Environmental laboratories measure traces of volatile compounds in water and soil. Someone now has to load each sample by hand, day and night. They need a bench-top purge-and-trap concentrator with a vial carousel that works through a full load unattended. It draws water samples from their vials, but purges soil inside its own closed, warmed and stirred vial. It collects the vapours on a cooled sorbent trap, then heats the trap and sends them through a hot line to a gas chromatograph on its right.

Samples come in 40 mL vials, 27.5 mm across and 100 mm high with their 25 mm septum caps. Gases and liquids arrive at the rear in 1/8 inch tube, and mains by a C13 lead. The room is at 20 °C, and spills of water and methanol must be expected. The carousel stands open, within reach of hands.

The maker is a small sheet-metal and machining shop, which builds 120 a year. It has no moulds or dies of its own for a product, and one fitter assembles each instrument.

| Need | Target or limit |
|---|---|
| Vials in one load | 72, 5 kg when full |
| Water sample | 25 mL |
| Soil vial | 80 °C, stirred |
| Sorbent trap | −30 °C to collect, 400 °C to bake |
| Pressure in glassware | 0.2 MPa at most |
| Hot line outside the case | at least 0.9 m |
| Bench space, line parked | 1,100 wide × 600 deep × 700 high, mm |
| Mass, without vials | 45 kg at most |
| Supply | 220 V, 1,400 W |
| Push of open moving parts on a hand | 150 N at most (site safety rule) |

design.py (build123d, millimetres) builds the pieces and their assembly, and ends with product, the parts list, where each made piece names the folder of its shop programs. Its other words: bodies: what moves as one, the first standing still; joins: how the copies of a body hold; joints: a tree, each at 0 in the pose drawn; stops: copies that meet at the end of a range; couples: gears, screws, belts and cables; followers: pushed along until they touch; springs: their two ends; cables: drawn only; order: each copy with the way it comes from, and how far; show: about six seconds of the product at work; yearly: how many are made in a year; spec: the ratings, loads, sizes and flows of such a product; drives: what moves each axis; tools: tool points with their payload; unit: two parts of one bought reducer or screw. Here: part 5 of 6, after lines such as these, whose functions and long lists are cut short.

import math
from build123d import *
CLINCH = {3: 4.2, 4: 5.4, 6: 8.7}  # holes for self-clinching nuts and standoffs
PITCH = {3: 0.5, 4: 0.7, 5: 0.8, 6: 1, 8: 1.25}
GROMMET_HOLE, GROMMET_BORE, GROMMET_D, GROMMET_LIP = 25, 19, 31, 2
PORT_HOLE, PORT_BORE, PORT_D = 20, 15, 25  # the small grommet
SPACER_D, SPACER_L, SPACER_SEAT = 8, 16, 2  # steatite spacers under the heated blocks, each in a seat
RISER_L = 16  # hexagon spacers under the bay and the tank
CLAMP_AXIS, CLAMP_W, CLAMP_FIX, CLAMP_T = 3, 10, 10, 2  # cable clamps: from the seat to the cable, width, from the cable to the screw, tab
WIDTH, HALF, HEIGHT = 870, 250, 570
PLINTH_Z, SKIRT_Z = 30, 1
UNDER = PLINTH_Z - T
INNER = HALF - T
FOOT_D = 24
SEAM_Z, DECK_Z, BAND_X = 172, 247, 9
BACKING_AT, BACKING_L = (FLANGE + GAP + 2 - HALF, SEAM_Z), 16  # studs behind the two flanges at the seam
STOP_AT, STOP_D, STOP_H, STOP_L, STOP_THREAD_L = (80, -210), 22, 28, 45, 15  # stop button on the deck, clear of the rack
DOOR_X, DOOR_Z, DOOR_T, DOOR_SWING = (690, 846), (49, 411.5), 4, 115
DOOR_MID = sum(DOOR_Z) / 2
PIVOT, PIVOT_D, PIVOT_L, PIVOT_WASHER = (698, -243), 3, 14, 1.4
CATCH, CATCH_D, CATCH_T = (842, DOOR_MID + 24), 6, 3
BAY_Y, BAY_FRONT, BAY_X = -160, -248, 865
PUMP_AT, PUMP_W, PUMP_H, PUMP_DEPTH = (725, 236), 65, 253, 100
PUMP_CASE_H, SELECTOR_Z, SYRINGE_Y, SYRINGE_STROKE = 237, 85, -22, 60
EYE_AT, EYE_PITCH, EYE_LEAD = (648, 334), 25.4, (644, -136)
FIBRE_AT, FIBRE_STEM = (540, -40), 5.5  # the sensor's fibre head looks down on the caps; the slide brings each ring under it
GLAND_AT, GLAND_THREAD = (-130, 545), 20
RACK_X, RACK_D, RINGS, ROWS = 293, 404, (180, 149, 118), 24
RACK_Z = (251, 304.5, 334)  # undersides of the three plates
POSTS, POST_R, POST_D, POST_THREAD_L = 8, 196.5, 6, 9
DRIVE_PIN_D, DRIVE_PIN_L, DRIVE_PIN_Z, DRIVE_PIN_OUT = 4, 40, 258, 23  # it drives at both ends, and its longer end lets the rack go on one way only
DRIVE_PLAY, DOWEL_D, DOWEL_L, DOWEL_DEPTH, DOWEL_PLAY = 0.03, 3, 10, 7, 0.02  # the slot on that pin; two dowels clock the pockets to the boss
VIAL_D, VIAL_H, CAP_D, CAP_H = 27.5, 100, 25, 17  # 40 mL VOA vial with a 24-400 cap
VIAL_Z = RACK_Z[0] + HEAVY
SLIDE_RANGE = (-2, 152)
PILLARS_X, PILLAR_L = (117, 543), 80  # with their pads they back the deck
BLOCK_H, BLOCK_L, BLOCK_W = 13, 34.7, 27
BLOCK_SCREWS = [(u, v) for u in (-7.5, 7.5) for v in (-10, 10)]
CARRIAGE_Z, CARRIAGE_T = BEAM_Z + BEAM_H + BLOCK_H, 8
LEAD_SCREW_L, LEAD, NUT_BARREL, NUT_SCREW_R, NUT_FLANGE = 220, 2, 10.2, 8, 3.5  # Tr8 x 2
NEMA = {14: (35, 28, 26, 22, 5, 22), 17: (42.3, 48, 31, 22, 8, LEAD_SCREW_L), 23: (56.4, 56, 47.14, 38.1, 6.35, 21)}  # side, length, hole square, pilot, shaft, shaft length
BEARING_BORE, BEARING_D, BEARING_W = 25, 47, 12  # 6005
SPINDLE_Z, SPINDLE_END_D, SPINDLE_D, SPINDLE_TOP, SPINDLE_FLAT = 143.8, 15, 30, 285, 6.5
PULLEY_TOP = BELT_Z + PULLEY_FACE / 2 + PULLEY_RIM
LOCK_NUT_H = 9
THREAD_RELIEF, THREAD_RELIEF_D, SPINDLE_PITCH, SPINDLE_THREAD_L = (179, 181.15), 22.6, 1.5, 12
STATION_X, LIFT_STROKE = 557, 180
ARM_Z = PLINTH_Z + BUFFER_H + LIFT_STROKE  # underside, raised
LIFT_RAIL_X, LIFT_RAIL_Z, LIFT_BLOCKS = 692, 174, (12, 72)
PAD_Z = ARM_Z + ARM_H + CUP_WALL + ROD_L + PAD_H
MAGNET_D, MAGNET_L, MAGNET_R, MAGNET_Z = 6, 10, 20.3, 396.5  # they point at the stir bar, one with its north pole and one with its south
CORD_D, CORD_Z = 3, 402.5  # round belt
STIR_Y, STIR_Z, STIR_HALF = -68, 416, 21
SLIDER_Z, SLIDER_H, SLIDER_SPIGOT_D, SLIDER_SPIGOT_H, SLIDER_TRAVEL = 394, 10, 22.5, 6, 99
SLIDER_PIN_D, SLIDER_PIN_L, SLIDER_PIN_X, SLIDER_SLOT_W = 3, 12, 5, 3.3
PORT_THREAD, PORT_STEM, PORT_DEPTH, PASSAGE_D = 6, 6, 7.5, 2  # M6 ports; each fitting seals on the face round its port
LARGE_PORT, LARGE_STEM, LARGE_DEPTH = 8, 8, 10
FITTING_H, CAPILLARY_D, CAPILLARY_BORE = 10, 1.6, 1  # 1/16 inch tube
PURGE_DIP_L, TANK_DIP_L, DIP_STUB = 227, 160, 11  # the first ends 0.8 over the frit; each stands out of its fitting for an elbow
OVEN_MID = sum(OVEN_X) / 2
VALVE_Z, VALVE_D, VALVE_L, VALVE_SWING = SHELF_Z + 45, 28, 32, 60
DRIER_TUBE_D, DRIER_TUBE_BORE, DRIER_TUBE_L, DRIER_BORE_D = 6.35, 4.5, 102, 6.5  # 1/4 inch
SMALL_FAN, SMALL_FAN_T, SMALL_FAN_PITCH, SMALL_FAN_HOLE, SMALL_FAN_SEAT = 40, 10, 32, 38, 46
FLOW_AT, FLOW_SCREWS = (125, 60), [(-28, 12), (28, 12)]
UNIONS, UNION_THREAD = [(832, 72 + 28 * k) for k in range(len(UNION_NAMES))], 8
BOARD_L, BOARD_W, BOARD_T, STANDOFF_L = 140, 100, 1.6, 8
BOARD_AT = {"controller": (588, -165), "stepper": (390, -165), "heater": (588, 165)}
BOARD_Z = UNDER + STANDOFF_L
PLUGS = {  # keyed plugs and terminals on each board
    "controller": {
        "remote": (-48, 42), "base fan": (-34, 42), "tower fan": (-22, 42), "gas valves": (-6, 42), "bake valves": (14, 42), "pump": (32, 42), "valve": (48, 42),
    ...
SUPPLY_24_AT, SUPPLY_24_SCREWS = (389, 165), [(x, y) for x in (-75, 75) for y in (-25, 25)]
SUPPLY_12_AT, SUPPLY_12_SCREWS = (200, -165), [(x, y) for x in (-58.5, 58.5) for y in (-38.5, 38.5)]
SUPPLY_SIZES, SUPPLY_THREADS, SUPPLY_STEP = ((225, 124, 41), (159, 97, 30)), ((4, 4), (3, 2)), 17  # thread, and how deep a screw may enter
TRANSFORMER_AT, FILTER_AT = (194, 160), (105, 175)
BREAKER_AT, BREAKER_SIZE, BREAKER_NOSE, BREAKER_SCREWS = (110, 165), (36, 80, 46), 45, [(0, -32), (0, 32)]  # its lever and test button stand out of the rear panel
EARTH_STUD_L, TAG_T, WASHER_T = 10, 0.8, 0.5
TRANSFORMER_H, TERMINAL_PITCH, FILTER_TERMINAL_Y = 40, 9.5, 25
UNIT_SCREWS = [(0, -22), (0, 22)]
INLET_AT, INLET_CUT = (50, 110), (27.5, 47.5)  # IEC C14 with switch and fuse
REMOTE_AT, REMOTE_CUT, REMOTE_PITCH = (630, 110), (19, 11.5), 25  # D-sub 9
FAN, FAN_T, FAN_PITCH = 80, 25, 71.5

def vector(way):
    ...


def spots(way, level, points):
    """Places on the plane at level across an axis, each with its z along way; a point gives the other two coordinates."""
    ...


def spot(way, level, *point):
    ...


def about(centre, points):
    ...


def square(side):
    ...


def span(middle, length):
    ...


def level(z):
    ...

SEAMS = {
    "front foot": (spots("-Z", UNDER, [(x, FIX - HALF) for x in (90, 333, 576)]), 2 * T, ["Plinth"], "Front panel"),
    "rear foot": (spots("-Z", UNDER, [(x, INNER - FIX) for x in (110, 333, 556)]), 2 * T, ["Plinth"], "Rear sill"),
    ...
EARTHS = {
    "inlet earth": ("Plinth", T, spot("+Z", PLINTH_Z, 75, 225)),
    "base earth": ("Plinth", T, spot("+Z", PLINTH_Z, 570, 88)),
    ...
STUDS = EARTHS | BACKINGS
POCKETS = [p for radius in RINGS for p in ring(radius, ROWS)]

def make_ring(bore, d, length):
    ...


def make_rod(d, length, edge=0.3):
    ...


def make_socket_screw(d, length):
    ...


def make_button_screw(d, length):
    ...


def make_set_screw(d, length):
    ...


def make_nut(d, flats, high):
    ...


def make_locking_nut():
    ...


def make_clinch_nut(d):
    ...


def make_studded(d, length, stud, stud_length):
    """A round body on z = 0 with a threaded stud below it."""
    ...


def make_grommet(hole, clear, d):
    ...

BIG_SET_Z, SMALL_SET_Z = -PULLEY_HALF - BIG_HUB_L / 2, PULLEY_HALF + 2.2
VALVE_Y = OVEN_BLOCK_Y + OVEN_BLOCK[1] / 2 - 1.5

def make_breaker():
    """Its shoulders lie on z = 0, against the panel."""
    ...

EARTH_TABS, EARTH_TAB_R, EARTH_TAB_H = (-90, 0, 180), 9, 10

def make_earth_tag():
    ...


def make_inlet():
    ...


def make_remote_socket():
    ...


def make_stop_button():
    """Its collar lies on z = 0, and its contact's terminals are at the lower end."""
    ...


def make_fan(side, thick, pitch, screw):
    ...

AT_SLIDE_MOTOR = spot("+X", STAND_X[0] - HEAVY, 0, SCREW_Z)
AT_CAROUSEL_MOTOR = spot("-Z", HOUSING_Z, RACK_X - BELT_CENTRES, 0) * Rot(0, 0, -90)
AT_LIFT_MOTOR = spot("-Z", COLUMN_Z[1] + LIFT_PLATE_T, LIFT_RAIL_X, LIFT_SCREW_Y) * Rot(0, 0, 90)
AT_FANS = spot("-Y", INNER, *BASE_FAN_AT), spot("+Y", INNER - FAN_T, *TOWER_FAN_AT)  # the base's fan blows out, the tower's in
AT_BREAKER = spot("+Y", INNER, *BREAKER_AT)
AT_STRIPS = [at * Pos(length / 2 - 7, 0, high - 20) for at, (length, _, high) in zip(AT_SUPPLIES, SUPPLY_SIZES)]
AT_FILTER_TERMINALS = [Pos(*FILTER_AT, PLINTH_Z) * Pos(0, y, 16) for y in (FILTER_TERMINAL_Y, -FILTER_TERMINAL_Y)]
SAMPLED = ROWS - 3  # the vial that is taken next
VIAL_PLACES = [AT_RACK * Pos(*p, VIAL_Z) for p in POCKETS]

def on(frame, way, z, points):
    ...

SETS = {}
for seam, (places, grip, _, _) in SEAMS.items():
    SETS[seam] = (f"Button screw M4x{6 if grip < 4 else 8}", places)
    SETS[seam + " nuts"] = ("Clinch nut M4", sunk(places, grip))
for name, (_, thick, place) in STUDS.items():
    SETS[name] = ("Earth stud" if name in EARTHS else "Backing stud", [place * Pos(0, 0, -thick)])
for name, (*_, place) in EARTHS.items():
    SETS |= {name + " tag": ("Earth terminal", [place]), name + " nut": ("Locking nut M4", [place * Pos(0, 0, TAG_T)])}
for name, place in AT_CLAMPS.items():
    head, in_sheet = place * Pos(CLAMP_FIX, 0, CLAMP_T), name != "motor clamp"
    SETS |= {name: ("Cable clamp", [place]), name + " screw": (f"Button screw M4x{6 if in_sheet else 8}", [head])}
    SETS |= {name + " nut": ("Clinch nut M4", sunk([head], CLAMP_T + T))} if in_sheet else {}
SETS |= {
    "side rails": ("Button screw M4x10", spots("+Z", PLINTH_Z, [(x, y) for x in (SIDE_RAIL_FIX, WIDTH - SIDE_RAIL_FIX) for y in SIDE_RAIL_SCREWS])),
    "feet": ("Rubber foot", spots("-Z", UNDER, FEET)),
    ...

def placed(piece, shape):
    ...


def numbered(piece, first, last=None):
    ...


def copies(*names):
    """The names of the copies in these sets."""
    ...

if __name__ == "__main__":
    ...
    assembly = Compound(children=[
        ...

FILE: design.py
        AT_BREAKER * make_breaker(),  # Residual current breaker-1
        spot("+Y", HALF, *INLET_AT) * make_inlet(),  # Mains inlet-1
        spot("+Y", INNER, *REMOTE_AT) * make_remote_socket(),  # Remote socket-1
        Pos(*STOP_AT, DECK_Z) * make_stop_button(),  # Stop button-1
        *placed("Stop nut", make_nut(STOP_D, 27, 4)),  # Stop nut
        *[at * make_fan(FAN, FAN_T, FAN_PITCH, 4) for at in AT_FANS],  # Fan
        *placed("Earth stud", make_rod(4, EARTH_STUD_L, 0.05)),  # Earth stud
        *placed("Earth terminal", make_earth_tag()),  # Earth terminal
        *placed("Backing stud", make_rod(4, BACKING_L, 0.05)),  # Backing stud
        *placed("Rubber foot", make_studded(FOOT_D, UNDER, 6, 8)),  # Rubber foot
        *placed("Grommet", make_grommet(GROMMET_HOLE, GROMMET_BORE, GROMMET_D)),  # Grommet
        *placed("Small grommet", make_grommet(PORT_HOLE, PORT_BORE, PORT_D)),  # Small grommet
        *placed("Spacer", make_ring(4.3, SPACER_D, SPACER_L)),  # Spacer
        *placed("Standoff", make_ring(3, CLINCH[3], STANDOFF_L)),  # Standoff
        *placed("Clinch nut M3", make_clinch_nut(3)),  # Clinch nut M3
        *placed("Clinch nut M4", make_clinch_nut(4)),  # Clinch nut M4
        *placed("Clinch nut M6", make_clinch_nut(6)),  # Clinch nut M6
        *placed("Locking nut M4", make_locking_nut()),  # Locking nut M4
        *placed("Washer M3", make_ring(3.2, 7, WASHER_T)),  # Washer M3
        *placed("Thin nut M8", make_nut(8, 13, 4)),  # Thin nut M8
        *placed("Lock nut M20", make_nut(GLAND_THREAD, 24, 3)),  # Lock nut M20
        *placed("Button screw M3x4", make_button_screw(3, 4)),  # Button screw M3x4
        *placed("Button screw M3x5", make_button_screw(3, 5)),  # Button screw M3x5
        *placed("Button screw M3x6", make_button_screw(3, 6)),  # Button screw M3x6
        *placed("Button screw M3x8", make_button_screw(3, 8)),  # Button screw M3x8
        *placed("Button screw M3x12", make_button_screw(3, 12)),  # Button screw M3x12
        *placed("Button screw M3x16", make_button_screw(3, 16)),  # Button screw M3x16
        *placed("Button screw M4x5", make_button_screw(4, 5)),  # Button screw M4x5
        *placed("Button screw M4x6", make_button_screw(4, 6)),  # Button screw M4x6
        *placed("Button screw M4x8", make_button_screw(4, 8)),  # Button screw M4x8
        *placed("Button screw M4x10", make_button_screw(4, 10)),  # Button screw M4x10
        *placed("Button screw M4x12", make_button_screw(4, 12)),  # Button screw M4x12
        *placed("Button screw M4x25", make_button_screw(4, 25)),  # Button screw M4x25
        *placed("Socket screw M3x6", make_socket_screw(3, 6)),  # Socket screw M3x6
        *placed("Socket screw M3x8", make_socket_screw(3, 8)),  # Socket screw M3x8
        *placed("Socket screw M3x10", make_socket_screw(3, 10)),  # Socket screw M3x10
        *placed("Socket screw M3x40", make_socket_screw(3, 40)),  # Socket screw M3x40
        *placed("Socket screw M4x12", make_socket_screw(4, 12)),  # Socket screw M4x12
        *placed("Socket screw M4x16", make_socket_screw(4, 16)),  # Socket screw M4x16
        *placed("Socket screw M4x20", make_socket_screw(4, 20)),  # Socket screw M4x20
        *placed("Socket screw M4x22", make_socket_screw(4, 22)),  # Socket screw M4x22
        *placed("Stainless screw M4x20", make_socket_screw(4, 20)),  # Stainless screw M4x20
        *placed("Socket screw M5x12", make_socket_screw(5, 12)),  # Socket screw M5x12
        *placed("Socket screw M5x25", make_socket_screw(5, 25)),  # Socket screw M5x25
        *placed("Socket screw M5x30", make_socket_screw(5, 30)),  # Socket screw M5x30
        *placed("Set screw M3x3", make_set_screw(3, 3)),  # Set screw M3x3
        *placed("Set screw M4x6", make_set_screw(4, 6)),  # Set screw M4x6
        *placed("Set screw M4x8", make_set_screw(4, 8)),  # Set screw M4x8
    ])


# ---------------------------------------------------------------- the product
def thread(d, place, length, male=False, pitch=None):
    return {"male": male, "d": d, "pitch": pitch or PITCH[d], "from": [round(v, 3) for v in place.position], "to": [round(v, 3) for v in (place * Pos(0, 0, -length)).position]}


def threads(d, places, length):
    return [thread(d, place, length) for place in places]


def stud(d, length, pitch=None):
    return [thread(d, Location(), length, True, pitch)]


def bought(name, material, finish, grams, **more):
    return {"bought": name, "material": material, "finish": finish, "grams": grams, **more}


STEEL, SHEET, BAR, TURNING, STAINLESS, INERT = "steel DC01", "aluminium 5052-H32", "aluminium 6061-T6", "stainless steel 303", "stainless steel 304", "stainless steel 316"
WHITE, GREY, PLINTH_GREY, DARK, GREEN = "white paint", "#cbcbce paint", "#85858c paint", "#3c3c3e paint", "#3fdc32 paint"
MADE = [
    (STEEL, PLINTH_GREY, ["Plinth"]),
    ("structural steel S355", "zinc steel", ["Station bracket", "Nut bracket"]),
    ("acetal (POM)", "#3c3c3e plastic", ["Left rail", "Right rail"]),
    (SHEET, WHITE, ["Front panel", "Left panel", "Base rear panel", "Deck", "Tower front", "Head front", "Bay liner", "Door stop"]),
    (SHEET, GREY, ["Bulkhead", "Tower cover", "Tower rear panel", "Gland plate", "Head cover", "Head rear"]),
    (SHEET, DARK, ["Head floor"]),
    (SHEET, "aluminium", ["Shelf", "Gas bracket", "Sensor bracket", "Slide stand", "Cable bracket", "Index bracket", "Flag", "Stirrer bracket", "Oven front wall", "Oven rear wall", "Oven cover", "Rack floor", "Pocket plate", "Lift motor plate", "Trap clamp", "Rear sill", "Water trap bracket"]),
    (BAR, GREEN, ["Bezel"]),
    ("aluminium 6063-T6", GREEN, ["Window stile", "Window rail"]),
    ("aluminium 6063-T6", "aluminium", ["Heat sink"]),
    ("acrylic", "#0b3a12 clear", ["Window pane"]),
    ("acrylic", "#3aa637 plastic", ["Door"]),  # deeply tinted, nearly opaque
    (BAR, "aluminium", ["Hinge block", "Slide beam", "Carriage", "Bearing housing", "Bearing cap", "Rack boss", "Lift column", "Lift arm", "Lift nut block", "Heater block", "Stirrer hub", "Stirrer pulley", "Oven block", "Water trap block", "Cold block", "Stay", "Manifold"]),
    (BAR, "black anodised aluminium", ["Vial sleeve"]),
    (TURNING, "stainless steel", ["Spindle", "Outer spacer", "Inner spacer", "Rack post", "Rack tube", "Lift rod", "Drip cup"]),
    (STAINLESS, "stainless steel", ["Hinge plate", "Index disc", "Slider spring", "Tank base", "Tank shell", "Tank lid"]),
    ("stainless steel 430", "stainless steel", ["Strike"]),
    (INERT, "stainless steel", ["Needle block", "Needle cap", "Inner needle", "Outer needle", "Needle point", "Needle nose", "Purge head"]),
    ("acetal (POM)", "white plastic", ["Drip tray"]),
    ("acetal (POM)", "black plastic", ["Hose clip"]),
    ("PTFE", "white plastic", ["Cap slider"]),
    ("phenolic laminate", "#b5774f plastic", ["Gland collar"]),
    ("foam", "black rubber", ["Cooler gasket"]),  # closed-cell EPDM insulation, good to 150 C
    ("felt", "white felt", ["Cold blanket", "Cold strip", "Oven front lining", "Oven rear lining", "Oven side lining", "Oven end lining"]),  # needled glass fibre, good to 550 C
    ("FR4", "green", ["Controller board", "Stepper board", "Heater board"]),
]
pieces = {name: {"folder": name.lower().replace(" ", "_"), "material": material, "finish": finish} for material, finish, names in MADE for name in names}
pieces["Spindle"]["threads"] = [thread(BEARING_BORE, Pos(0, 0, THREAD_RELIEF[0] - SPINDLE_Z), THREAD_RELIEF[0] - PULLEY_TOP, True, SPINDLE_PITCH)]
for piece, _ in SETS.values():
    kind, _, size = piece.rpartition(" ")
    if standard := {"Button screw": "ISO7380", "Socket screw": "ISO4762", "Set screw": "ISO4026", "Clinch nut": "CLINCH", "Locking nut": "ISO10511", "Thin nut": "ISO4035", "Washer": "ISO7089"}.get(kind):
        pieces[piece] = {"bought": f"{standard} {size}"}

SCREW_MOTOR = "stepper motor NEMA 17 x 48, 2 A, 0.55 N m, with lead screw Tr8 x 2, 220 long, and nut"
CAROUSEL_MOTOR = "hybrid stepper motor, 57 mm frame, 56 long, D shaft 6.35, 2 A, 1.2 N m"
STIRRER_MOTOR = "stepper motor NEMA 14 x 28, D shaft 5, 1 A, 0.12 N m"
GUIDE = "profile rail miniature 12, 275 long, with two standard carriages, 2.84 kN"
PUMP = "stepper motor syringe pump module 24 V 3 A with settable current, 60 mm stroke, with 25 mL syringe and motor-driven six-port selector valve"
VALVE = "six-port two-position valve 1/16 inch, 250 C, on a standoff, with geared actuator 24 V"
THIN_BEARING = "thin section ball bearing 61807-2Z/C3, 35 x 47 x 7"
LINE = "heated transfer line 24 V 200 W, 1.2 m, with Pt100, thermal fuse, 1/16 inch tail, end sleeve and fitting"
SUPPLY_24, SUPPLY_12 = "power supply unit 24 V 25 A in a metal case", "power supply unit 12 V 12.5 A in a metal case"
FILTER = "mains filter 250 V 10 A"
GLASS_FITTING = "compression fitting for 10 mm glass tube, with nut and PTFE ferrule, M8 with face seal"
CUT_OUT = "bimetal thermal cut-out with M4 stud, ceramic, 250 V 10 A, opens at {} C"
STOP_BUTTON = "latching emergency stop button in one piece for a 22 mm hole, 40 mm head, sealed to the panel, direct-opening contact 24 V DC 4 A, with nut"
pieces |= {
    "Screw motor caps": bought(SCREW_MOTOR, "die-cast aluminium", "aluminium", 54, threads=threads(3, spots("+Z", 0, square(NEMA[17][2])), 4.5)),
    "Screw motor stator": bought(SCREW_MOTOR, "laminated steel", "black paint", 310),
    "Lead screw": bought(SCREW_MOTOR, STAINLESS, "rolled steel", 73, threads=[thread(8, Pos(0, 0, LEAD_SCREW_L), LEAD_SCREW_L - 3, True, LEAD)]),
    "Lead nut": bought(SCREW_MOTOR, "brass", "brass", 14, threads=[thread(8, Pos(0, 0, 5), 15, False, LEAD)]),
    "Carousel motor caps": bought(CAROUSEL_MOTOR, "die-cast aluminium", "aluminium", 106),
    "Carousel motor stator": bought(CAROUSEL_MOTOR, "laminated steel", "black paint", 585),
    "Carousel motor shaft": bought(CAROUSEL_MOTOR, TURNING, "ground steel", 7),
    "Stirrer motor caps": bought(STIRRER_MOTOR, "die-cast aluminium", "aluminium", 30, threads=threads(3, spots("+Z", 0, square(NEMA[14][2])), 4)),
    "Stirrer motor stator": bought(STIRRER_MOTOR, "laminated steel", "black paint", 105),
    "Stirrer motor shaft": bought(STIRRER_MOTOR, TURNING, "ground steel", 4),
    "Rail": bought(GUIDE, "bearing steel", "ground steel", 179),
    "Rail block": bought(GUIDE, "bearing steel", "ground steel", 34, threads=threads(3, spots("+Z", BLOCK_H, BLOCK_SCREWS), 3.5)),
    "Buffer": bought("rubber bumper 10 x 12 with M3 stud", "rubber", "black rubber", 2, threads=stud(3, 6)),
    "Lift pad": bought("rubber bumper 14 x 8 with M4 stud", "rubber", "black rubber", 3, threads=stud(4, 8)),
    "Deck pad": bought("rubber bumper 14 x 8 with M4 stud", "rubber", "black rubber", 3, threads=stud(4, 8)),
    "Pillar": bought("hexagon spacer M4 x 80, male and female, 7 across flats", "aluminium", "aluminium", 9, threads=stud(4, 8) + threads(4, level(PILLAR_L), 10)),
    "Riser": bought("hexagon spacer M4 x 16, male and female, 7 across flats", STAINLESS, "stainless steel", 5, threads=stud(4, 8) + threads(4, level(RISER_L), 10)),
    "Cable clamp": bought("nylon clamp for a 4 mm cable, 10 wide, with a 4.3 hole", "nylon", "black plastic", 0.5),
    "Rubber foot": bought("rubber instrument foot 24 x 28.5 with M6 stud", "rubber", "black rubber", 22, threads=stud(6, 8)),
    "Motor pulley": bought("timing pulley HTD 3M, 15 teeth, 9 mm belt, bore 6.35", "aluminium 6061", "aluminium", 6, threads=[thread(3, spot("+X", 6, 0, SMALL_SET_Z), 2.8)]),
    "Spindle pulley": bought("timing pulley HTD 3M, 72 teeth, 9 mm belt, bore 15", "aluminium 6061", "aluminium", 130, threads=[thread(4, spot("+X", 15, 0, BIG_SET_Z), 7.5)]),
    "Timing belt": bought("timing belt round-tooth 3 mm, 9 wide, endless, 300 long, 100 teeth", "rubber", "black rubber", 6, flexible=True),
    "Round belt": bought("round drive belt 3 mm, endless, 292 long, for 200 C", "rubber FKM", "green rubber", 4, flexible=True),
    "Spindle bearing outer": {"bought": "BEARING 6005"},
    "Spindle bearing inner": {"bought": "BEARING 6005"},
    "Stirrer bearing outer": bought(THIN_BEARING, "bearing steel", "ground steel", 17),
    "Stirrer bearing inner": bought(THIN_BEARING, "bearing steel", "ground steel", 12),
    "Spindle nut": bought("self-locking shaft nut KMK 5, M25 x 1.5", "steel", "blackened steel", 30, threads=[thread(BEARING_BORE, Pos(0, 0, LOCK_NUT_H), LOCK_NUT_H, False, SPINDLE_PITCH)]),
    "Circlip": bought("shaft circlip DIN 471 35 x 1.5", "spring steel", "blackened steel", 4, flexible=True),
    "Disc washer": bought("large washer 5.3 x 20 x 1.5", STAINLESS, "stainless steel", 3),
    "Drive pin": {"bought": f"ISO2338 {DRIVE_PIN_D}x{DRIVE_PIN_L}"},
    "Rack dowel": {"bought": f"ISO2338 {DOWEL_D}x{DOWEL_L}"},
    "Slider pin": bought(f"headless pin with full-length grooves, DIN 1473, {SLIDER_PIN_D} x {SLIDER_PIN_L}", TURNING, "stainless steel", 0.7),
    "Pivot pin": bought(f"hardened parallel pin DIN 6325, {PIVOT_D} x {PIVOT_L}", "bearing steel", "ground steel", 0.8),
    "Pivot washer": bought("nylon spacer washer 3.2 x 6 x 1.4", "nylon", "white plastic", 0.1),
    "Door magnet": {"bought": f"MAGNET {CATCH_D}x{CATCH_T}"},
    "Stirrer magnet": {"bought": f"MAGNET {MAGNET_D}x{MAGNET_L}"},
    "Standoff": {"bought": f"STANDOFF M3x{STANDOFF_L}"},
    "Earth stud": {"bought": f"STUD M4x{EARTH_STUD_L}"},
    "Backing stud": {"bought": f"STUD M4x{BACKING_L}"},
    "Stainless screw M4x20": {"bought": "ISO4762 M4x20", "material": STAINLESS, "finish": "stainless steel"},
    "Insulating washer": bought("glass-epoxy washer 4.3 x 8 x 1.5", "FR4", "green plastic", 0.1),
    "Earth terminal": bought("earth tag M4 with three 6.3 mm tabs", "brass", "tin", 2),
    "Spacer": bought("steatite spacer 8 x 4.3 x 16", "ceramic", "white ceramic", 1.6),
    "Grommet": bought("silicone rubber grommet for a 25 mm hole, 25 x 19, 1.5 mm panel", "silicone", "black rubber", 3, flexible=True),
    "Small grommet": bought("silicone rubber grommet for a 20 mm hole, 20 x 15, 1.5 mm panel", "silicone", "white rubber", 2, flexible=True),
    "Lock nut M20": bought("hex lock nut M20x1.5, 24 across flats, 3 high", "brass", "nickel", 5, threads=[thread(GLAND_THREAD, Pos(0, 0, 3), 3, False, 1.5)]),
    "Stop button": bought(STOP_BUTTON, "PA6", "red plastic", 42, threads=stud(STOP_D, STOP_THREAD_L, 1.5)),
    "Stop nut": bought(STOP_BUTTON, "PA6", "black plastic", 1, threads=[thread(STOP_D, Pos(0, 0, 4), 4, False, 1.5)]),
    "Gland": bought("hose gland M20 x 1.5 with compression ferrule for a 24 mm jacket", "brass", "chrome", 75, threads=stud(GLAND_THREAD, 14, 1.5)),
    "Transfer line": bought(LINE, "silicone foam", "#e6e6ec rubber", 420),

    "Line fitting": bought(LINE, INERT, "stainless steel", 12),
    "Line sleeve": bought(LINE, "PTFE", "#e6e6ec plastic", 11),
    "Vial": bought("VOA vial 40 mL, 27.5 x 97", "glass", "clear", 24, prop=True, threads=[thread(22, Pos(0, 0, VIAL_H - 3), 12, True, 3.175)]),
    "Sampled vial": bought("VOA vial 40 mL, 27.5 x 97", "glass", "clear", 24, threads=[thread(22, Pos(0, 0, VIAL_H - 3), 12, True, 3.175)]),
    "Vial cap": bought("screw cap 24-400 with septum", "PP", "white plastic", 3, prop=True, threads=[thread(22, Pos(0, 0, CAP_H - 3), 12, False, 3.175)]),
    "Pierced cap": bought("screw cap 24-400 with pierced septum", "PP", "white plastic", 3, threads=[thread(22, Pos(0, 0, CAP_H - 3), 12, False, 3.175)]),
    "Slotted sensor": bought("slotted optical sensor 5 mm, 5 to 24 V, with plug", "PBT", "black plastic", 3),
    "Reflective sensor": bought("reflective photoelectric sensor 24 V for a fibre-optic head, 11 x 20 x 31", "PBT", "grey plastic", 20, threads=threads(3, spots("+Y", 0, [(0, z) for z in span(0, EYE_PITCH)]), 11)),
    "Fibre head": bought("coaxial reflective fibre-optic head M6, with its fibre", STAINLESS, "stainless steel", 4, threads=stud(6, FIBRE_STEM)),
    "Touch screen": bought("serial touch screen module 7 inch, 24 V 4 W", "glass", "#8f8f98 plastic", 290),
    "Pump case": bought(PUMP, "aluminium", "aluminium", 1950),
    "Selector body": bought(PUMP, "PCTFE", "white plastic", 90),
    "Selector rotor": bought(PUMP, "PCTFE", "white plastic", 15),
    "Syringe barrel": bought(PUMP, "glass", "clear", 60),
    "Syringe plunger": bought(PUMP, INERT, "stainless steel", 85),
    "Valve actuator": bought(VALVE, "aluminium", "black paint", 520),
    "Valve body": bought(VALVE, INERT, "stainless steel", 130),
    "Valve rotor": bought(VALVE, INERT, "stainless steel", 25),
    "Purge tube": bought("fritted U purge tube 25 mL", "glass", "clear", 45),
    "Purge tube socket": bought(GLASS_FITTING, INERT, "stainless steel", 18, threads=stud(LARGE_PORT, LARGE_STEM) + [thread(15, Pos(0, 0, 15), 9, True, 1)]),
    "Purge tube nut": bought(GLASS_FITTING, INERT, "stainless steel", 20, threads=[thread(15, Pos(0, 0, 15), 7, False, 1)]),
    "Purge tube ferrule": bought(GLASS_FITTING, "PTFE", "white plastic", 0.6),
    "Needle fitting": bought("compression fitting for 3 mm tube, with tube stop, M6 with face seal", INERT, "stainless steel", 4, threads=stud(PORT_THREAD, PORT_STEM)),
    "Needle ferrule": bought("flat ferrule for 1/16 inch tube, 5 x 3", "PTFE", "white plastic", 0.1),
    "Elbow union": bought("compression elbow union for 1/16 inch tube", INERT, "stainless steel", 9),
    "Reducing cross": bought("compression reducing cross, 1/4 inch to three 1/16 inch, inert treated", INERT, "stainless steel", 28),
    "Reducing union": bought("compression reducing union, 1/4 inch to 1/16 inch, inert treated", INERT, "stainless steel", 23),
    "Purge dip tube": bought(f"PEEK tube 1/16 inch, {PURGE_DIP_L} long", "PEEK", "#c9b58c plastic", 0.3, flexible=True),
    "Tank dip tube": bought(f"PEEK tube 1/16 inch, {TANK_DIP_L} long", "PEEK", "#c9b58c plastic", 0.2, flexible=True),
    "Purge heater": bought("clip-on silicone heating jacket 24 V 50 W with Pt100 and thermal fuse", "silicone", "#b5402c rubber", 17),
    "Regulator": bought("miniature gas pressure regulator, 0.6 MPa in, 0 to 0.15 MPa out, panel thread M20 x 1.5", "aluminium", "black paint", 110, threads=[thread(GLAND_THREAD, Pos(0, 0, 9), 9, True, 1.5)]),
    "Solenoid valve": bought("screw-in solenoid valve 2/2, normally closed, M8 with face seal, 24 V 2 W", INERT, "black paint", 45, threads=stud(LARGE_PORT, LARGE_STEM)),
    "Soil valve": bought("in-line solenoid valve 2/2 for 150 C, normally closed, M6 with face seal to 1/16 inch tube, 24 V 2 W", INERT, "black paint", 60, threads=stud(PORT_THREAD, PORT_STEM)),
    "Relief valve": bought("relief valve 0.2 MPa, M6 with face seal to 1/16 inch tube", INERT, "stainless steel", 13, threads=stud(PORT_THREAD, PORT_STEM)),
    "Seat plug": bought("blanking plug M8 with face seal", INERT, "stainless steel", 7, threads=stud(LARGE_PORT, LARGE_STEM)),
    "Pressure sensor": bought("pressure transducer 0 to 0.6 MPa, M6 with face seal, 5 V", INERT, "stainless steel", 22, threads=stud(PORT_THREAD, PORT_STEM)),
    "Tube fitting": bought("compression fitting for 1/16 inch tube, bored through, M6 with face seal", INERT, "stainless steel", 4, threads=stud(PORT_THREAD, PORT_STEM)),
    "Blanking plug": bought("blanking plug M6 with face seal", INERT, "stainless steel", 4, threads=stud(PORT_THREAD, PORT_STEM)),
    "Bulkhead union": bought("reducing bulkhead union, 1/8 inch outside to 1/16 inch inside, M8", INERT, "stainless steel", 16, threads=stud(UNION_THREAD, 14)),
    "Flow controller": bought("mass flow controller 0 to 500 mL/min, 24 V 4 W", "aluminium", "aluminium", 330, threads=threads(4, spots("-X", 0, FLOW_SCREWS), 10)),
    "Tank lagging": bought("pipe insulation 76 x 9", "foam", "black foam", 20),
    "Tank heater": bought("screw-in heater M8 with face seal, 220 V 220 W, with Pt100 and thermal fuse", INERT, "stainless steel", 45, threads=stud(LARGE_PORT, LARGE_STEM)),
    "Level switch": bought("level switch M8, 5 V", INERT, "stainless steel", 18, threads=stud(LARGE_PORT, LARGE_STEM)),
    "Vial heater": bought("cartridge heater 6.5 x 60, 220 V 125 W", STAINLESS, "stainless steel", 11),
    "Oven heater": bought("cartridge heater 8 x 60, 220 V 150 W", STAINLESS, "stainless steel", 16),
    "Water trap heater": bought("cartridge heater 6.5 x 40, 220 V 100 W", STAINLESS, "stainless steel", 8),
    "Water trap": bought(f"water trap tube 1/4 inch x {DRIER_TUBE_L}, inert treated", INERT, "stainless steel", 13),
    "Sorbent trap": bought("sorbent trap 3 x 180 in a loose sleeve of braided glass fibre, with nuts with insulating ferrules and type K thermocouple", INERT, "stainless steel", 12),
    "Temperature probe": bought("Pt100 probe 3 x 24", STAINLESS, "stainless steel", 1),
    **{name: bought(CUT_OUT.format(opens), "ceramic", "white ceramic", 8, threads=stud(4, 5)) for name, opens in (("Low cut-out", 105), ("Thermal cut-out", 245), ("Water trap cut-out", 270))},
    "Peltier module": bought("two-stage thermoelectric module 40 x 40 x 7.5, 87 K at no load, edge sealed, 12 V 4 A", "ceramic", "white ceramic", 40),
    "Supply 24 V": bought(SUPPLY_24, "aluminium", "aluminium", 955, threads=threads(4, spots("-Z", 0, SUPPLY_24_SCREWS), SUPPLY_THREADS[0][1])),
    "Supply 12 V": bought(SUPPLY_12, "aluminium", "aluminium", 460, threads=threads(3, spots("-Z", 0, SUPPLY_12_SCREWS), SUPPLY_THREADS[1][1])),
    "Terminals 24 V": bought(SUPPLY_24, "PA6", "black plastic", 25),
    "Terminals 12 V": bought(SUPPLY_12, "PA6", "black plastic", 20),
    "Filter terminals": bought(FILTER, "PA6", "black plastic", 2),
    "Transformer": bought("toroidal transformer 220 V to 5 V, 120 VA, potted centre M5, with thermal fuse", "copper", "black plastic", 1200, threads=threads(5, spots("-Z", 0, [(0, 0)]), 14)),
    "Mains filter": bought(FILTER, "steel", "tin", 106, threads=threads(4, spots("-Z", 0, UNIT_SCREWS), 8)),
    "Residual current breaker": bought("residual current breaker 2-pole 10 A 30 mA, panel mounting", "PA6", "white plastic", 190, threads=threads(4, spots("+Z", 0, BREAKER_SCREWS), 8)),
    "Mains inlet": bought("power entry module C14 with two-pole switch and 10 A fuse, snap-in", "PA6", "black plastic", 28),
    "Remote socket": bought("D-sub socket, 9 poles, with M3 inserts", "steel", "tin", 8, threads=threads(3, spots("+Z", 0, [(x, 0) for x in span(0, REMOTE_PITCH)]), 4)),
    "Fan": bought("axial fan 80 x 80 x 25, 24 V 6 W, with M4 inserts", "PBT", "black plastic", 90, threads=threads(4, spots("-Z", 0, square(FAN_PITCH)), FAN_T)),
    "Water trap fan": bought("axial fan 40 x 40 x 10, 12 V 1 W, with M3 inserts", "PBT", "black plastic", 14, threads=threads(3, spots("-Z", 0, square(SMALL_FAN_PITCH)), SMALL_FAN_T)),
}

OTHER_VIALS, OTHER_CAPS = [numbered(piece, 1, len(POCKETS) - 1) for piece in ("Vial", "Vial cap")]
SLIDE_BUFFERS, SLIDE_RUNNERS = copies("slide buffers"), copies("slide blocks")
bodies = {
    "frame": ["Plinth-1"],
    "carriage": ["Carriage-1", "Nut bracket-1", "Lead nut-1", "Flag-1", "Index bracket-1", "Slotted sensor-2", "Carousel motor caps-1", "Carousel motor stator-1", "Timing belt-1",
                 "Bearing housing-1", "Bearing cap-1", "Outer spacer-1", *numbered("Spindle bearing outer", 1, 2),
                 *copies("slide blocks", "carriage", "slide nut", "nut bracket", "slide flag", "index fork", "index fork nuts", "housing", "cap", "carousel motor", "carousel motor nuts", "index bracket"),
                 *copies("motor clamp", "motor clamp screw", "index clamp", "index clamp screw", "index clamp nut")],
    "slide screw": ["Lead screw-1"],
    "rack": ["Spindle-1", "Spindle nut-1", "Inner spacer-1", "Spindle pulley-1", "Index disc-1", "Disc washer-1", "Drive pin-1", "Rack floor-1", "Rack boss-1", *numbered("Pocket plate", 1, 2),
             *numbered("Spindle bearing inner", 1, 2), *numbered("Rack post", 1, POSTS), *numbered("Rack tube", 1, POSTS), *OTHER_VIALS, *OTHER_CAPS,
             *copies("spindle pulley", "disc", "rack below", "rack boss", "rack dowels", "rack above", "rack centre")],
    "carousel rotor": ["Carousel motor shaft-1", "Motor pulley-1", *copies("motor pulley")],
    "vial": ["Sampled vial-1", "Pierced cap-1"],
    "lift": ["Lift arm-1", "Lift nut block-1", "Lead nut-2", "Flag-2", "Drip cup-1", "Lift rod-1", "Lift pad-1", *copies("lift blocks", "arm", "rod", "nut block", "lift nut", "lift flag")],
    "lift screw": ["Lead screw-2"],
    "slider": ["Cap slider-1", "Slider pin-1", "Slider spring-1"],
    "stirrer": ["Stirrer hub-1", *numbered("Stirrer bearing outer", 1, 2), *numbered("Stirrer magnet", 1, 2)],
    "stirrer rotor": ["Stirrer motor shaft-1", "Stirrer pulley-1", *copies("stirrer pulley")],
    "plunger": ["Syringe plunger-1"],
    "selector": ["Selector rotor-1"],
    "valve": ["Valve rotor-1"],
    "door": ["Door-1", "Strike-1", *numbered("Hinge plate", 1, 2), *numbered("Hinge block", 1, 2), *numbered("Pivot pin", 1, 2), *copies("hinges")],
}


def nuts_of(sheet):
    return [seam + " nuts" for seam, (*_, holder) in SEAMS.items() if holder == sheet]


def copy_of(sheet):
    return sheet if sheet[-1].isdigit() else sheet + "-1"


WINDOW_STRIPS = numbered("Window stile", 1, 2) + numbered("Window rail", 1, 2)
GROMMETED = {"bulkhead grommets": "Bulkhead-1", "shelf grommets": "Shelf-1", "eye grommet": "Head floor-1", "bay grommets": "Bay liner-1", "oven grommets": "Oven rear wall-1"}
joins = [
    *[[nut, copy_of(holder), "press"] for seam, (*_, holder) in SEAMS.items() for nut in copies(seam + " nuts")],
    *[[part, "Plinth-1", "press"] for part in copies("feet nuts", "buffer nut", "riser nuts", "standoffs")],
    [*copies("fibre nut"), "Head floor-1", "press"],
    *[[*copies(name), copy_of(holder), "press"] for name, (holder, *_) in STUDS.items()],
    *[[nut, "Index bracket-1", "press"] for nut in copies("index fork nuts", "index clamp nut")],
    *[[*copies(f"clamp {k} nut"), f"Cable bracket-{k}", "press"] for k in (1, 2)],
    *[[nut, stand, "press"] for name, stand in (("left beam nuts", "Slide stand-1"), ("right beam nuts", "Slide stand-2")) for nut in copies(name)],
    *[[strip, other, "glue"] for strip in WINDOW_STRIPS for other in ("Head front-1", "Window pane-1")],
    *[[f"Pivot pin-{k}", f"Hinge block-{k}", "glue"] for k in (1, 2)],  # retaining compound; the door comes off its blocks by four screws
    *[[f"Spindle bearing inner-{k}", "Spindle-1", "press"] for k in (1, 2)],
    *[[f"Stirrer bearing outer-{k}", "Stirrer hub-1", "press"] for k in (1, 2)],  # with retaining compound for 175 C, which holds them when the warm hub has outgrown the fit
    *[[f"Stirrer magnet-{k}", "Stirrer hub-1", "glue"] for k in (1, 2)],
    *[[ferrule, "Purge tube-1", "crimp"] for ferrule in numbered("Purge tube ferrule", 1, 2)],  # here and below, a nut or the needle cap closes a ferrule on the tube, and can be undone
    *[[tube, fitting, "crimp"] for k, (tube, port) in enumerate((("Purge dip tube-1", "purge fittings"), ("Tank dip tube-1", "tank fittings")), 1) for fitting in (copies(port)[0], f"Elbow union-{k}")],
    *[["Water trap-1", fitting, "crimp"] for fitting in ("Reducing cross-1", "Reducing union-1")],
    ["Transfer line-1", "Elbow union-3", "crimp"],
    ["Inner needle-1", "Needle ferrule-1", "crimp"],
    ["Outer needle-1", "Needle fitting-1", "crimp"],
    *[[copies(name + " probe")[0], holder, "glue"] for name, holder in (("heater", "Heater block-1"), ("oven", "Oven block-1"), ("drier", "Water trap block-1"))],  # ceramic heat-transfer cement, good to 400 C
    *[[end, needle, "weld"] for end, needle in (("Needle point-1", "Inner needle-1"), ("Needle nose-1", "Outer needle-1"))],  # by laser, and polished flush
    *[[f"Oven {side} lining-1", f"Oven {side} wall-1", "glue"] for side in ("front", "rear")],  # all linings with silicate cement
    *[[f"Oven {side} lining-{k}", f"Oven cover-{k}", "glue"] for side in ("side", "end") for k in (1, 2)],
    *[[lining, "Shelf-1", "glue"] for lining in numbered("Oven end lining", 3, 4)],
    *[[end, "Tank shell-1", "weld"] for end in ("Tank base-1", "Tank lid-1")],  # TIG
    *[[ring, holder, "snap"] for name, holder in GROMMETED.items() for ring in copies(name)],
    ["Drive pin-1", "Spindle-1", "press"],
    *[[dowel, "Rack boss-1", "press"] for dowel in copies("rack dowels")],
    ["Slider pin-1", "Cap slider-1", "press"],
    ["Strike-1", "Door-1", "glue"],
    ["Door magnet-1", "Door stop-1", "glue"],
    ["Drip tray-1", "Bay liner-1", "rests"],
    ["Tank lagging-1", "Tank shell-1", "glue"],
    ["Cold blanket-1", "Trap clamp-1", "glue"],  # with silicone; it comes off with the clamp when the trap is changed
    *[[strip, "Cold block-1", "glue"] for strip in numbered("Cold strip", 1, 2)],
    ["Purge heater-1", "Purge tube-1", "clamp"],  # it springs onto the glass, and comes off for washing
    ["Mains inlet-1", "Base rear panel-1", "snap"],
    ["Transfer line-1", "Gland-1", "crimp"],  # the gland's nut closes a ferrule on the jacket, and can be undone
    *[[vial, "Rack floor-1", "rests"] for vial in OTHER_VIALS],
]

X, Y, Z = [1, 0, 0], [0, 1, 0], [0, 0, 1]
VIAL_RISE = PAD_Z - VIAL_Z
joints = [
    {"name": "slide", "type": "slide", "on": "frame", "moves": "carriage", "at": [RACK_X, 0, CARRIAGE_Z], "axis": X, "range": list(SLIDE_RANGE), "after": {"lift": -LIFT_STROKE}},
    {"name": "slide screw", "type": "hinge", "on": "frame", "moves": "slide screw", "at": list(AT_SLIDE_MOTOR.position), "axis": X},
    {"name": "carousel", "type": "hinge", "on": "carriage", "moves": "rack", "at": [RACK_X, 0, RACK_Z[0]], "axis": Z},
    {"name": "carousel rotor", "type": "hinge", "on": "carriage", "moves": "carousel rotor", "at": list(AT_CAROUSEL_MOTOR.position), "axis": Z},
    {"name": "lift", "type": "slide", "on": "frame", "moves": "lift", "at": [LIFT_RAIL_X, 0, ARM_Z], "axis": Z, "range": [-LIFT_STROKE, 0]},
    {"name": "lift screw", "type": "hinge", "on": "frame", "moves": "lift screw", "at": list(AT_LIFT_MOTOR.position), "axis": Z},
    {"name": "vial", "type": "slide", "on": "rack", "moves": "vial", "at": list(VIAL_PLACES[SAMPLED].position), "axis": Z, "range": [0, VIAL_RISE], "comes_out": True},
    {"name": "slider", "type": "slide", "on": "frame", "moves": "slider", "at": [STATION_X, 0, SLIDER_Z], "axis": Z, "range": [0, SLIDER_TRAVEL]},
    {"name": "stirrer", "type": "hinge", "on": "frame", "moves": "stirrer", "at": [STATION_X, 0, CORD_Z], "axis": Z},
    {"name": "stirrer rotor", "type": "hinge", "on": "frame", "moves": "stirrer rotor", "at": [STATION_X, STIR_Y, CORD_Z], "axis": Z},
    {"name": "syringe", "type": "slide", "on": "frame", "moves": "plunger", "at": [PUMP_AT[0], BAY_Y + SYRINGE_Y, PUMP_AT[1]], "axis": Z, "range": [-SYRINGE_STROKE, 0]},
    {"name": "selector", "type": "hinge", "on": "frame", "moves": "selector", "at": [PUMP_AT[0], BAY_Y, PUMP_AT[1] + SELECTOR_Z], "axis": Y},
    {"name": "valve", "type": "hinge", "on": "frame", "moves": "valve", "at": [OVEN_MID, VALVE_Y, VALVE_Z], "axis": Y, "range": [0, VALVE_SWING]},
    {"name": "door", "type": "hinge", "on": "frame", "moves": "door", "at": [*PIVOT, DOOR_MID], "axis": [0, 0, -1], "range": [0, DOOR_SWING], "holds_by": "hand"},  # when shut, its magnet holds it
]


def put(names, way="+Z", travel=30, **more):
    return [{"put": [names] if isinstance(names, str) else list(names), "from": list(vector(way)), "travel": travel, **more}]


def along(name, *moves, **more):
    return [{"put": [name], "path": [list(move) for move in moves], **more}]


def fit(*names, travel=None):
    """A step for each set, along its own axis; a stud comes from behind its sheet."""
    steps = []
    for name in names:
        piece, places = SETS[name]
        way = (places[0] * Pos(0, 0, -1 if name in STUDS else 1)).position - places[0].position
        length = int(piece.rpartition("x")[2]) + 1 if " screw M" in piece else 4 if piece.startswith("Clinch") else 20
        steps.append({"put": copies(name), "from": [round(v) for v in way], "travel": travel or length})
    return steps


def group(name, *steps):
    return [{"group": name, "steps": [step for part in steps for step in part]}]


def studs_of(sheet):
    return [name + part for name, (holder, *_) in STUDS.items() if holder == sheet for part in (("", " tag", " nut") if name in EARTHS else ("",))]


def sheet(name, *steps):
    """A sheet with its clinch nuts and studs, and what else goes on it beforehand."""
    return group(name, put(copy_of(name)), fit(*nuts_of(name), *studs_of(name)), *steps)


def motor(name, number):
    return [f"{name} caps-{number}", f"{name} stator-{number}"]


order = [step for part in [
    # plinth and electrics
    put("Plinth-1"), fit(*nuts_of("Plinth"), "feet nuts", "buffer nut", "riser nuts"), put(copies("standoffs"), "-Z", 14), fit(*studs_of("Plinth")),
    put(["Left rail-1", "Right rail-1"], "-Z"), fit("side rails", "feet", "lower buffer", "risers"), sheet("Rear sill"), put("@Rear sill"), fit("rear foot"),
    *[sheet(f"Cable bracket-{k}", fit(f"clamp {k} nut", f"clamp {k}", f"clamp {k} screw")) + put(f"@Cable bracket-{k}") + fit(f"cable bracket {k}") for k in (1, 2)],
    put(["Supply 24 V-1", "Terminals 24 V-1"]), put(["Supply 12 V-1", "Terminals 12 V-1"]), put(["Mains filter-1", *numbered("Filter terminals", 1, 2)]),
    put("Transformer-1"), fit("supply 24", "supply washers", "supply 12", "transformer", "filter"),
    put(["Controller board-1", "Stepper board-1", "Heater board-1"]), fit("boards"),
    # spindle, carriage and slide
    group("spindle", put("Spindle-1"), put("Drive pin-1", "+X"), put("Bearing cap-1", "-Z", 90),
          put(["Spindle bearing inner-2", "Spindle bearing outer-2"], "-Z", 80), put(["Inner spacer-1", "Outer spacer-1"], "-Z", 70),
          put(["Spindle bearing inner-1", "Spindle bearing outer-1"], "-Z", 60), put("Spindle nut-1", "-Z", 45), put("Bearing housing-1", "-Z", 85), fit("cap")),
    group("carousel motor", put([*motor("Carousel motor", 1), "Carousel motor shaft-1"]), put("Motor pulley-1", "-Z"), fit("motor pulley")),
    group("index sensor", put("Index bracket-1"), fit("index fork nuts", "index clamp nut"), put("Slotted sensor-2", "-X"), fit("index fork", "index clamp", "index clamp screw")),
    group("carriage", put("Carriage-1"), put("@spindle", "+Z", 50), fit("housing"), put("Spindle pulley-1", "-Z"), fit("spindle pulley"),
          put("@carousel motor"), fit("carousel motor", "carousel motor nuts"), put("Timing belt-1", in_place="wound"),  # endless, slipped on slack
          put("Index disc-1", "-Z"), put("Disc washer-1", "-Z"), fit("disc"), put("@index sensor", "+X"), fit("index bracket"),
          put(["Nut bracket-1", "Flag-1"], "-Z"), fit("nut bracket", "slide flag", "motor clamp", "motor clamp screw")),
    sheet("Slide stand-1", fit("left beam nuts"), put("Slotted sensor-1"), fit("home fork")),
    sheet("Slide stand-2", fit("right beam nuts")),
    put(["@Slide stand-1"]), put(["@Slide stand-2"]), fit("left stand foot", "right stand foot"),
    put(numbered("Slide beam", 1, 2)), fit("beams"), put(numbered("Rail", 1, 2)), fit("slide rails"), put(SLIDE_RUNNERS, "-X", 150), fit("slide buffers"),
    put("@carriage", "+Z", 100), fit("carriage"),
    put("Lead nut-1", "+X"), fit("slide nut"), put([*motor("Screw motor", 1), "Lead screw-1"], "-X", 230), fit("slide motor", "pillars", "deck pads"),
    # bulkhead and lift
    group("lift motor", put("Lift motor plate-1"), put([*motor("Screw motor", 2), "Lead screw-2"], "+Z", 230), fit("lift motor")),
    group("nut block", put("Lift nut block-1"), put("Lead nut-2"), fit("lift nut")),
    group("lift", put("Lift column-1"), put("Rail-3", "-Y"), fit("lift rail"), put(copies("lift blocks"), "+Z", 100), fit("upper buffer"),
          put(numbered("Slotted sensor", 3, 4), "-Y"), fit("down fork", "up fork"), put("Lift arm-1", "-Y"), fit("arm"), put("Flag-2", "-Y"), fit("lift flag"),
          put("@nut block", "-Y"), fit("nut block"), put("@lift motor", "+Z", 230), fit("lift plate")),
    sheet("Bulkhead", fit("bulkhead grommets", travel=8), put("@lift", "+X", 130), fit("column"), put("Drip cup-1"), put("Lift rod-1"), fit("rod"), put("Lift pad-1")),
    put("@Bulkhead", "+Z", 60), fit("bulkhead foot"),
    # base covers
    sheet("Deck", put("Stop button-1", "+Z", 50), fit("stop nut", travel=50)), along("@Deck", (-3, 0, 0), (0, 0, 400)), fit("deck right"),
    sheet("Left panel"), put("@Left panel", "-X", 40), fit("left foot", "deck left"),
    sheet("Base rear panel", put("Mains inlet-1", "+Y"), put(["Remote socket-1", "Fan-1", "Residual current breaker-1"], "-Y"), fit("remote", "base fan", "breaker")),
    put("@Base rear panel", "+Y", 60), fit("rear sill", "deck rear"),
    sheet("Front panel"), put("@Front panel", "-Y"), fit("front foot"),
    # head and needle station
    sheet("Head floor", fit("fibre nut", "fibre head"), fit("eye grommet", travel=8)), along("@Head floor", (-4, 0, 0), (0, 0, 220)), fit("head floor"),
    sheet("Head rear"), put("@Head rear", "-X"), fit("head rear"),
    group("eye", put("Sensor bracket-1"), put("Reflective sensor-1", "-Y"), fit("eye screws")), put("@eye", "-X"), fit("eye"),
    group("inner needle", put("Inner needle-1"), put("Needle point-1", "-Z", 5)), group("outer needle", put("Outer needle-1"), put("Needle nose-1", "-Z", 5)),
    group("needle", put("Needle block-1"), fit("needle fitting", "needle gas", "soil valve"), put("@outer needle", "-Z", 15), put("@inner needle", "+Z", 150),
          put("Needle ferrule-1", "+Z", 10), put("Needle cap-1", "+Z", 10), fit("needle cap", "needle sample", "soil gas")),
    group("hub", put("Stirrer hub-1"), put("Stirrer magnet-1", "+Y", 15), put("Stirrer magnet-2", "-Y", 15)),
    group("sleeve", put("Vial sleeve-1"), put("Cap slider-1", "+Z", 150), put("Slider pin-1", "+X"), put("@hub", "-Z", 45),
          put(["Stirrer bearing inner-2", "Stirrer bearing outer-2"], "-Z"), put(["Stirrer bearing inner-1", "Stirrer bearing outer-1"], "-Z"), put("Circlip-1", "-Z", 12)),
    sheet("Station bracket"),
    group("station", put("Heater block-1"), put(numbered("Vial heater", 1, 2), "+Z", 65), fit("left cartridge", "right cartridge", "heater probe", "heater cut-out"),
          put("@sleeve", "-Z", 135), fit("sleeve set"), put("Slider spring-1", "+Z", 140), put("@needle", "+Z", 145), fit("needle front", "needle rear"),
          put(copies("heater spacers"), "+Y"), put("@Station bracket", "+Y"), fit("heater")),
    put("@station", "+Z", 210), fit("station"),
    group("stirrer", put("Stirrer bracket-1"), put([*motor("Stirrer motor", 1), "Stirrer motor shaft-1"]), fit("stirrer motor")),
    put("@stirrer", "-X", 60), fit("stirrer"), along("Stirrer pulley-1", (0, 0, -20), (0, -220, 0)), fit("stirrer pulley"), put("Round belt-1", in_place="wound"),  # endless, stretched on
    # tank, gas and bay
    group("tank", put("Tank shell-1"), put("Tank base-1", "-Z"), put("Tank lid-1"), put("Tank lagging-1", "+Z", 150),
          put(["Tank heater-1", "Level switch-1"], "+Z", 135), fit("tank fittings", "tank relief"), put("Tank dip tube-1", "+Z", TANK_DIP_L), put("Elbow union-2", "+Z", 10)),
    along("@tank", (0, 0, 2), (150, 0, 0)), fit("tank foot"),
    sheet("Gas bracket", put([*numbered("Manifold", 1, 2), "Flow controller-1"], "+X"),
          fit("gas parts", "solenoids", "spare seat", "outlets", "spare outlets", "gas relief", "supply ports", "trap ports"), fit("vent ports", "supply link", "pressure sensor", travel=8)),
    along("@Gas bracket", (0, 0, 8), (100, 0, 0)), fit("gas foot"),
    group("purge", put("Purge head-1"), *[put([f"Purge tube {part}-{k}" for part in ("socket", "ferrule", "nut")], "-Z", 10) for k in (1, 2)], fit("purge fittings", "purge outlet"),
          put("Purge tube-1", "-Z", 20), put("Purge heater-1", "-X"), put("Purge dip tube-1", "+Z", PURGE_DIP_L), put("Elbow union-1", "+Z", 10)),
    group("water trap", put("Water trap block-1"), put("Water trap-1", "+Y", 90), put("Water trap heater-1", "+Y", 45), fit("drier set", "drier probe", "drier cut-out"),
          put("Reducing cross-1", "-Y", 20), put("Reducing union-1", "+Y", 20), put(copies("drier spacers"), "+X")),
    group("water trap bracket", put("Water trap bracket-1"), put("Water trap fan-1", "-Z"), fit("drier fan")),
    sheet("Door stop", put("Door magnet-1", "-Y")),
    sheet("Bay liner", fit("bay grommets", travel=8), put("@purge", "-Y", 100), put("@water trap bracket", "+Y"), fit("purge head"), put("@water trap", "-X", 60), fit("drier"),
          put("Regulator-1", "+Y", 40), fit("regulator nut", travel=40), put("@Door stop", "-Y"), fit("door stop")),
    along("@Bay liner", (0, 0, 2), (210, 0, 0)), fit("bay", "bay post"),
    put(["Pump case-1", "Selector body-1", "Selector rotor-1", "Syringe barrel-1", "Syringe plunger-1"], "-Y", 200), fit("pump"), put("Drip tray-1", "-Y", 90),
    # shelf, oven and cooler
    sheet("Shelf", fit("shelf grommets", travel=8)), along("@Shelf", (0, 0, 8), (210, 0, 0)), fit("shelf left"),
    group("oven rear", put("Oven rear wall-1"), fit("oven grommets", travel=8), put("Oven rear lining-1", "-Y")),
    group("oven block", put("Oven block-1"), put("Oven heater-1", "+Z", 65), fit("oven set", "oven probe", "oven cut-out"), put(copies("oven spacers"), "+Y"), put("@oven rear", "+Y"), fit("oven block")),
    put(numbered("Oven end lining", 3, 4)), put("@oven block"), fit("oven rear"), put(["Valve actuator-1", "Valve body-1", "Valve rotor-1"], "+Y", 70), fit("actuator", "shelf gas"),
    group("oven front", put("Oven front wall-1"), put("Oven front lining-1", "+Y")), put("@oven front"), fit("oven front"),
    *[group(f"oven cover {k}", put(f"Oven cover-{k}"), put(f"Oven side lining-{k}", way), put(f"Oven end lining-{k}", "-Z")) for k, way in ((1, "-X"), (2, "+X"))],
    put("@oven cover 1", "+Z", 150),
    put("Heat sink-1"), fit("sink"), put("Cooler gasket-1"), put(numbered("Peltier module", 1, 2)), put("Cold block-1"), fit("cold washers", "cold block", "cold cut-out"),
    put(numbered("Cold strip", 1, 2)), put("Sorbent trap-1"), put("Trap clamp-1"), put("Cold blanket-1"), fit("trap clamp", travel=15),
    put(numbered("Stay", 1, 2), "+X", 200), fit("stay roots"), put("Gland plate-1", "+X"), fit("gland front", "gland rear", "stay ends"),
    # the transfer line is joined to the valve's tube while the oven is half open; its leads pass the gland before their plugs are screwed on
    put("Gland collar-1", "+X"), put("Gland-1", "+X"), fit("gland nut"), put(["Transfer line-1", "Line sleeve-1", "Line fitting-1"], "+X", 170), put("Elbow union-3", "-X", 12), put("@oven cover 2", "+Z", 150), fit("oven covers"),
    # door, fronts and covers
    group("door", put("Door-1"), put(numbered("Hinge plate", 1, 2), "-Y"), put([*numbered("Hinge block", 1, 2), "Strike-1"], "+Y"), fit("hinges")),
    put(numbered("Pivot washer", 1, 2), "-Y"), put("@door", "-Y"), put(numbered("Pivot pin", 1, 2), "+Z", 16),
    # the line's free end is held aside while the cover passes, and then hung in its clip; the cover comes off this way again to change the sorbent trap
    sheet("Tower cover", put("Hose clip-1", "+X"), fit("clip")),
    along("@Tower cover", (3, 0, 0), (0, 0, 3.5), (47, 0, 0), (0, 520, 0)), fit("cover foot"),
    sheet("Tower front", put("Bezel-1", "-Y"), put("Touch screen-1", "+Y"), fit("screen")), put("@Tower front", "-Y", 40), fit("tower foot", "tower front"),
    sheet("Head front", *[put(strip, "+Y", 40) for strip in WINDOW_STRIPS], put("Window pane-1", "+Y", 40)), put("@Head front", "-X"), fit("head front"),
    sheet("Head cover"), put("@Head cover", "-X"), fit("head cover floor", "head cover rear", "head cover front"),
    group("tower rear", put("Tower rear panel-1"), put("Fan-2", "-Y"), fit("tower fan", "unions", "union nuts")), put("@tower rear", "+Y", 40), fit("rear left", "rear right", "rear shelf"),
    # rack and vials
    group("rack", put("Rack floor-1"), put(["Rack boss-1", *numbered("Rack post", 1, POSTS)]), fit("rack below", "rack dowels"), put("Pocket plate-1"), fit("rack boss"),
          put(numbered("Rack tube", 1, POSTS)), put("Pocket plate-2"), fit("rack above")),
    put("@rack", "+Z", 50), fit("rack centre"), put([*OTHER_VIALS, "Sampled vial-1"], "+Z", 100), put([*OTHER_CAPS, "Pierced cap-1"], "+Z", 20),
] for step in part]

# ---------------------------------------------------------------- harness and tubing
BEND = 4  # diameters


def square_to(way):
    return max((vector(sign + axis) for sign in "+-" for axis in "XYZ"), key=way.dot)


def laid(d, start, straights, end, body="frame"):
    """Points along a lead that runs square between two places, whose z points into the lead.

    Each straight is an axis and the coordinate at which it ends; an axis alone runs to the far end's."""
    radius, ends = BEND * d, []
    for place in (start, end):
        out = Plane(place).z_dir
        swing = radius * math.tan(math.radians(out.get_angle(square_to(out))) / 2)
        ends.append((place.position, out, place.position + (out + square_to(out)) * swing))
    corners, goal = [ends[0][2]], ends[1][2]
    for word in straights.split():
        axis = vector("+" + word[0].upper())
        corners.append(corners[-1] + axis * ((float(word[1:]) if word[1:] else goal.dot(axis)) - corners[-1].dot(axis)))
    ways = [(b - a).normalized() for a, b in zip(corners, corners[1:] + [goal])]
    points = [ends[0][:2], (corners[0], ways[0])]
    for corner, before, after in zip(corners[1:], ways, ways[1:]):
        points += [(corner - before * radius, before), (corner + after * radius, after)]
    points += [(goal, ways[-1]), (ends[1][0], -ends[1][1])]
    points = [p for k, p in enumerate(points) if k == 0 or (p[0] - points[k - 1][0]).length > 0.1]
    return [[body, [round(v, 2) for v in at], [round(v, 3) + 0 for v in way]] for at, way in points]


def lead(kind, start, straights, end):
    return {"d": kind[0], "finish": kind[1], "through": laid(kind[0], start, straights, end)}


def trailing(kind, start, carried, ties, straights, end):
    """From the carriage to the frame, through a clamp on each; between them it hangs free."""
    entry = ["frame", list((ties[1] * Pos(0, 0, -CLAMP_W - 2)).position), [0, 0, -1]]
    return {"d": kind[0], "finish": kind[1], "through": laid(kind[0], start, carried, ties[0], "carriage") + [entry] + laid(kind[0], ties[1], straights, end)}


def plug(board, name, aside=0):
    x, y = PLUGS[board][name]
    power = name == "24 V" or board == "heater" and name not in ("controller", "guard")
    high = MAINS_PLUG_H if board == "heater" and y > 0 else POWER_PLUG_H if power else SIGNAL_SEAT
    return Pos(*BOARD_AT[board], BOARD_Z + BOARD_T) * (Pos(x, y + aside, high) if abs(x) > BOARD_L / 2 - 12 else Pos(x + aside, y, high))


def poles(place, pitch=3.2):
    return [place * Pos(x, 0, 0) for x in span(0, pitch)]


def tips(name, high=FITTING_H):
    return [place * Pos(0, 0, high) for place in SETS[name][1]]


def motor_socket(place, nema):
    return place * spot("-Y", -NEMA[nema][0] / 2 - 5, 0, 4 - NEMA[nema][1])


LIVE, NEUTRAL, EARTH, PLUS, MINUS = (2.5, "brown plastic"), (2.5, "blue plastic"), (2.5, "yellow plastic"), (2.5, "red plastic"), (2.5, "black plastic")
FOUR_CORE, THIN_RED, THIN_BLACK, RIBBON = (4, "grey plastic"), (1.6, "red plastic"), (1.6, "black plastic"), (1, "grey plastic")
HEATER_FLEX, HOT_WIRE, PROBE_LEAD = (4, "#b5402c rubber"), (2, "white rubber"), (2, "white plastic")  # silicone and PTFE
OVEN_WIRE = (2, "white fabric")  # nickel in glass braid, good to 450 C
LINE_WIRE = (2.5, "white fabric")  # 1.5 mm2 of nickel-clad copper in glass braid, good to 450 C
TRAP_LEAD = (4, "white fabric")  # 4 mm2 of nickel-clad copper in glass braid, good to 450 C
GAS_TUBE, LIQUID_TUBE, FIBRE = (CAPILLARY_D, "stainless steel"), (CAPILLARY_D, "#c9b58c plastic"), (2.2, "black plastic")  # inert-treated steel, PEEK and light guide
HEATED_TUBE = (3, "#d8d2c0 fabric")  # the gas tube in a glass-braid heating sleeve, 24 V, whose 25 W a metre hold it near 120 C
MAINS_PLUG_H, POWER_PLUG_H, SIGNAL_SEAT, MAINS_PIN, POWER_PIN, SIGNAL_PIN = 15, 10, 5, 3.81, 2.54, 2.5
INLET_TABS = spots("-Y", HALF - 26, about(INLET_AT, [(-7, -10), (7, -10), (0, 10)]))
TAGS = {name.split()[0]: [place * Rot(0, 0, turn) * Pos(EARTH_TAB_R, 0, EARTH_TAB_H) for turn in EARTH_TABS] for name, (*_, place) in EARTHS.items()}
FILTER_IN, FILTER_OUT = [poles(at * Pos(0, 0, 3), 20) for at in AT_FILTER_TERMINALS]
BREAKER_IN, *BREAKER_OUT = [poles(AT_BREAKER * spot("-Z", -BREAKER_SIZE[2], 0, y), 18) for y in (-33, 29, 33, 37)]
RAIL_24 = on(AT_STRIPS[0], "+Z", 12, [(0, TERMINAL_PITCH * k) for k in range(-4, 5)])  # L, N, earth, 3 minus, 3 plus
RAIL_12 = on(AT_STRIPS[1], "+Z", 12, [(0, TERMINAL_PITCH * k) for k in range(3, -4, -1)])  # L, N, earth, 2 minus, 2 plus
PRIMARY, SECONDARY = [poles(Pos(*TRANSFORMER_AT, PLINTH_Z) * Pos(0, y, TRANSFORMER_H), 10) for y in (32, -32)]
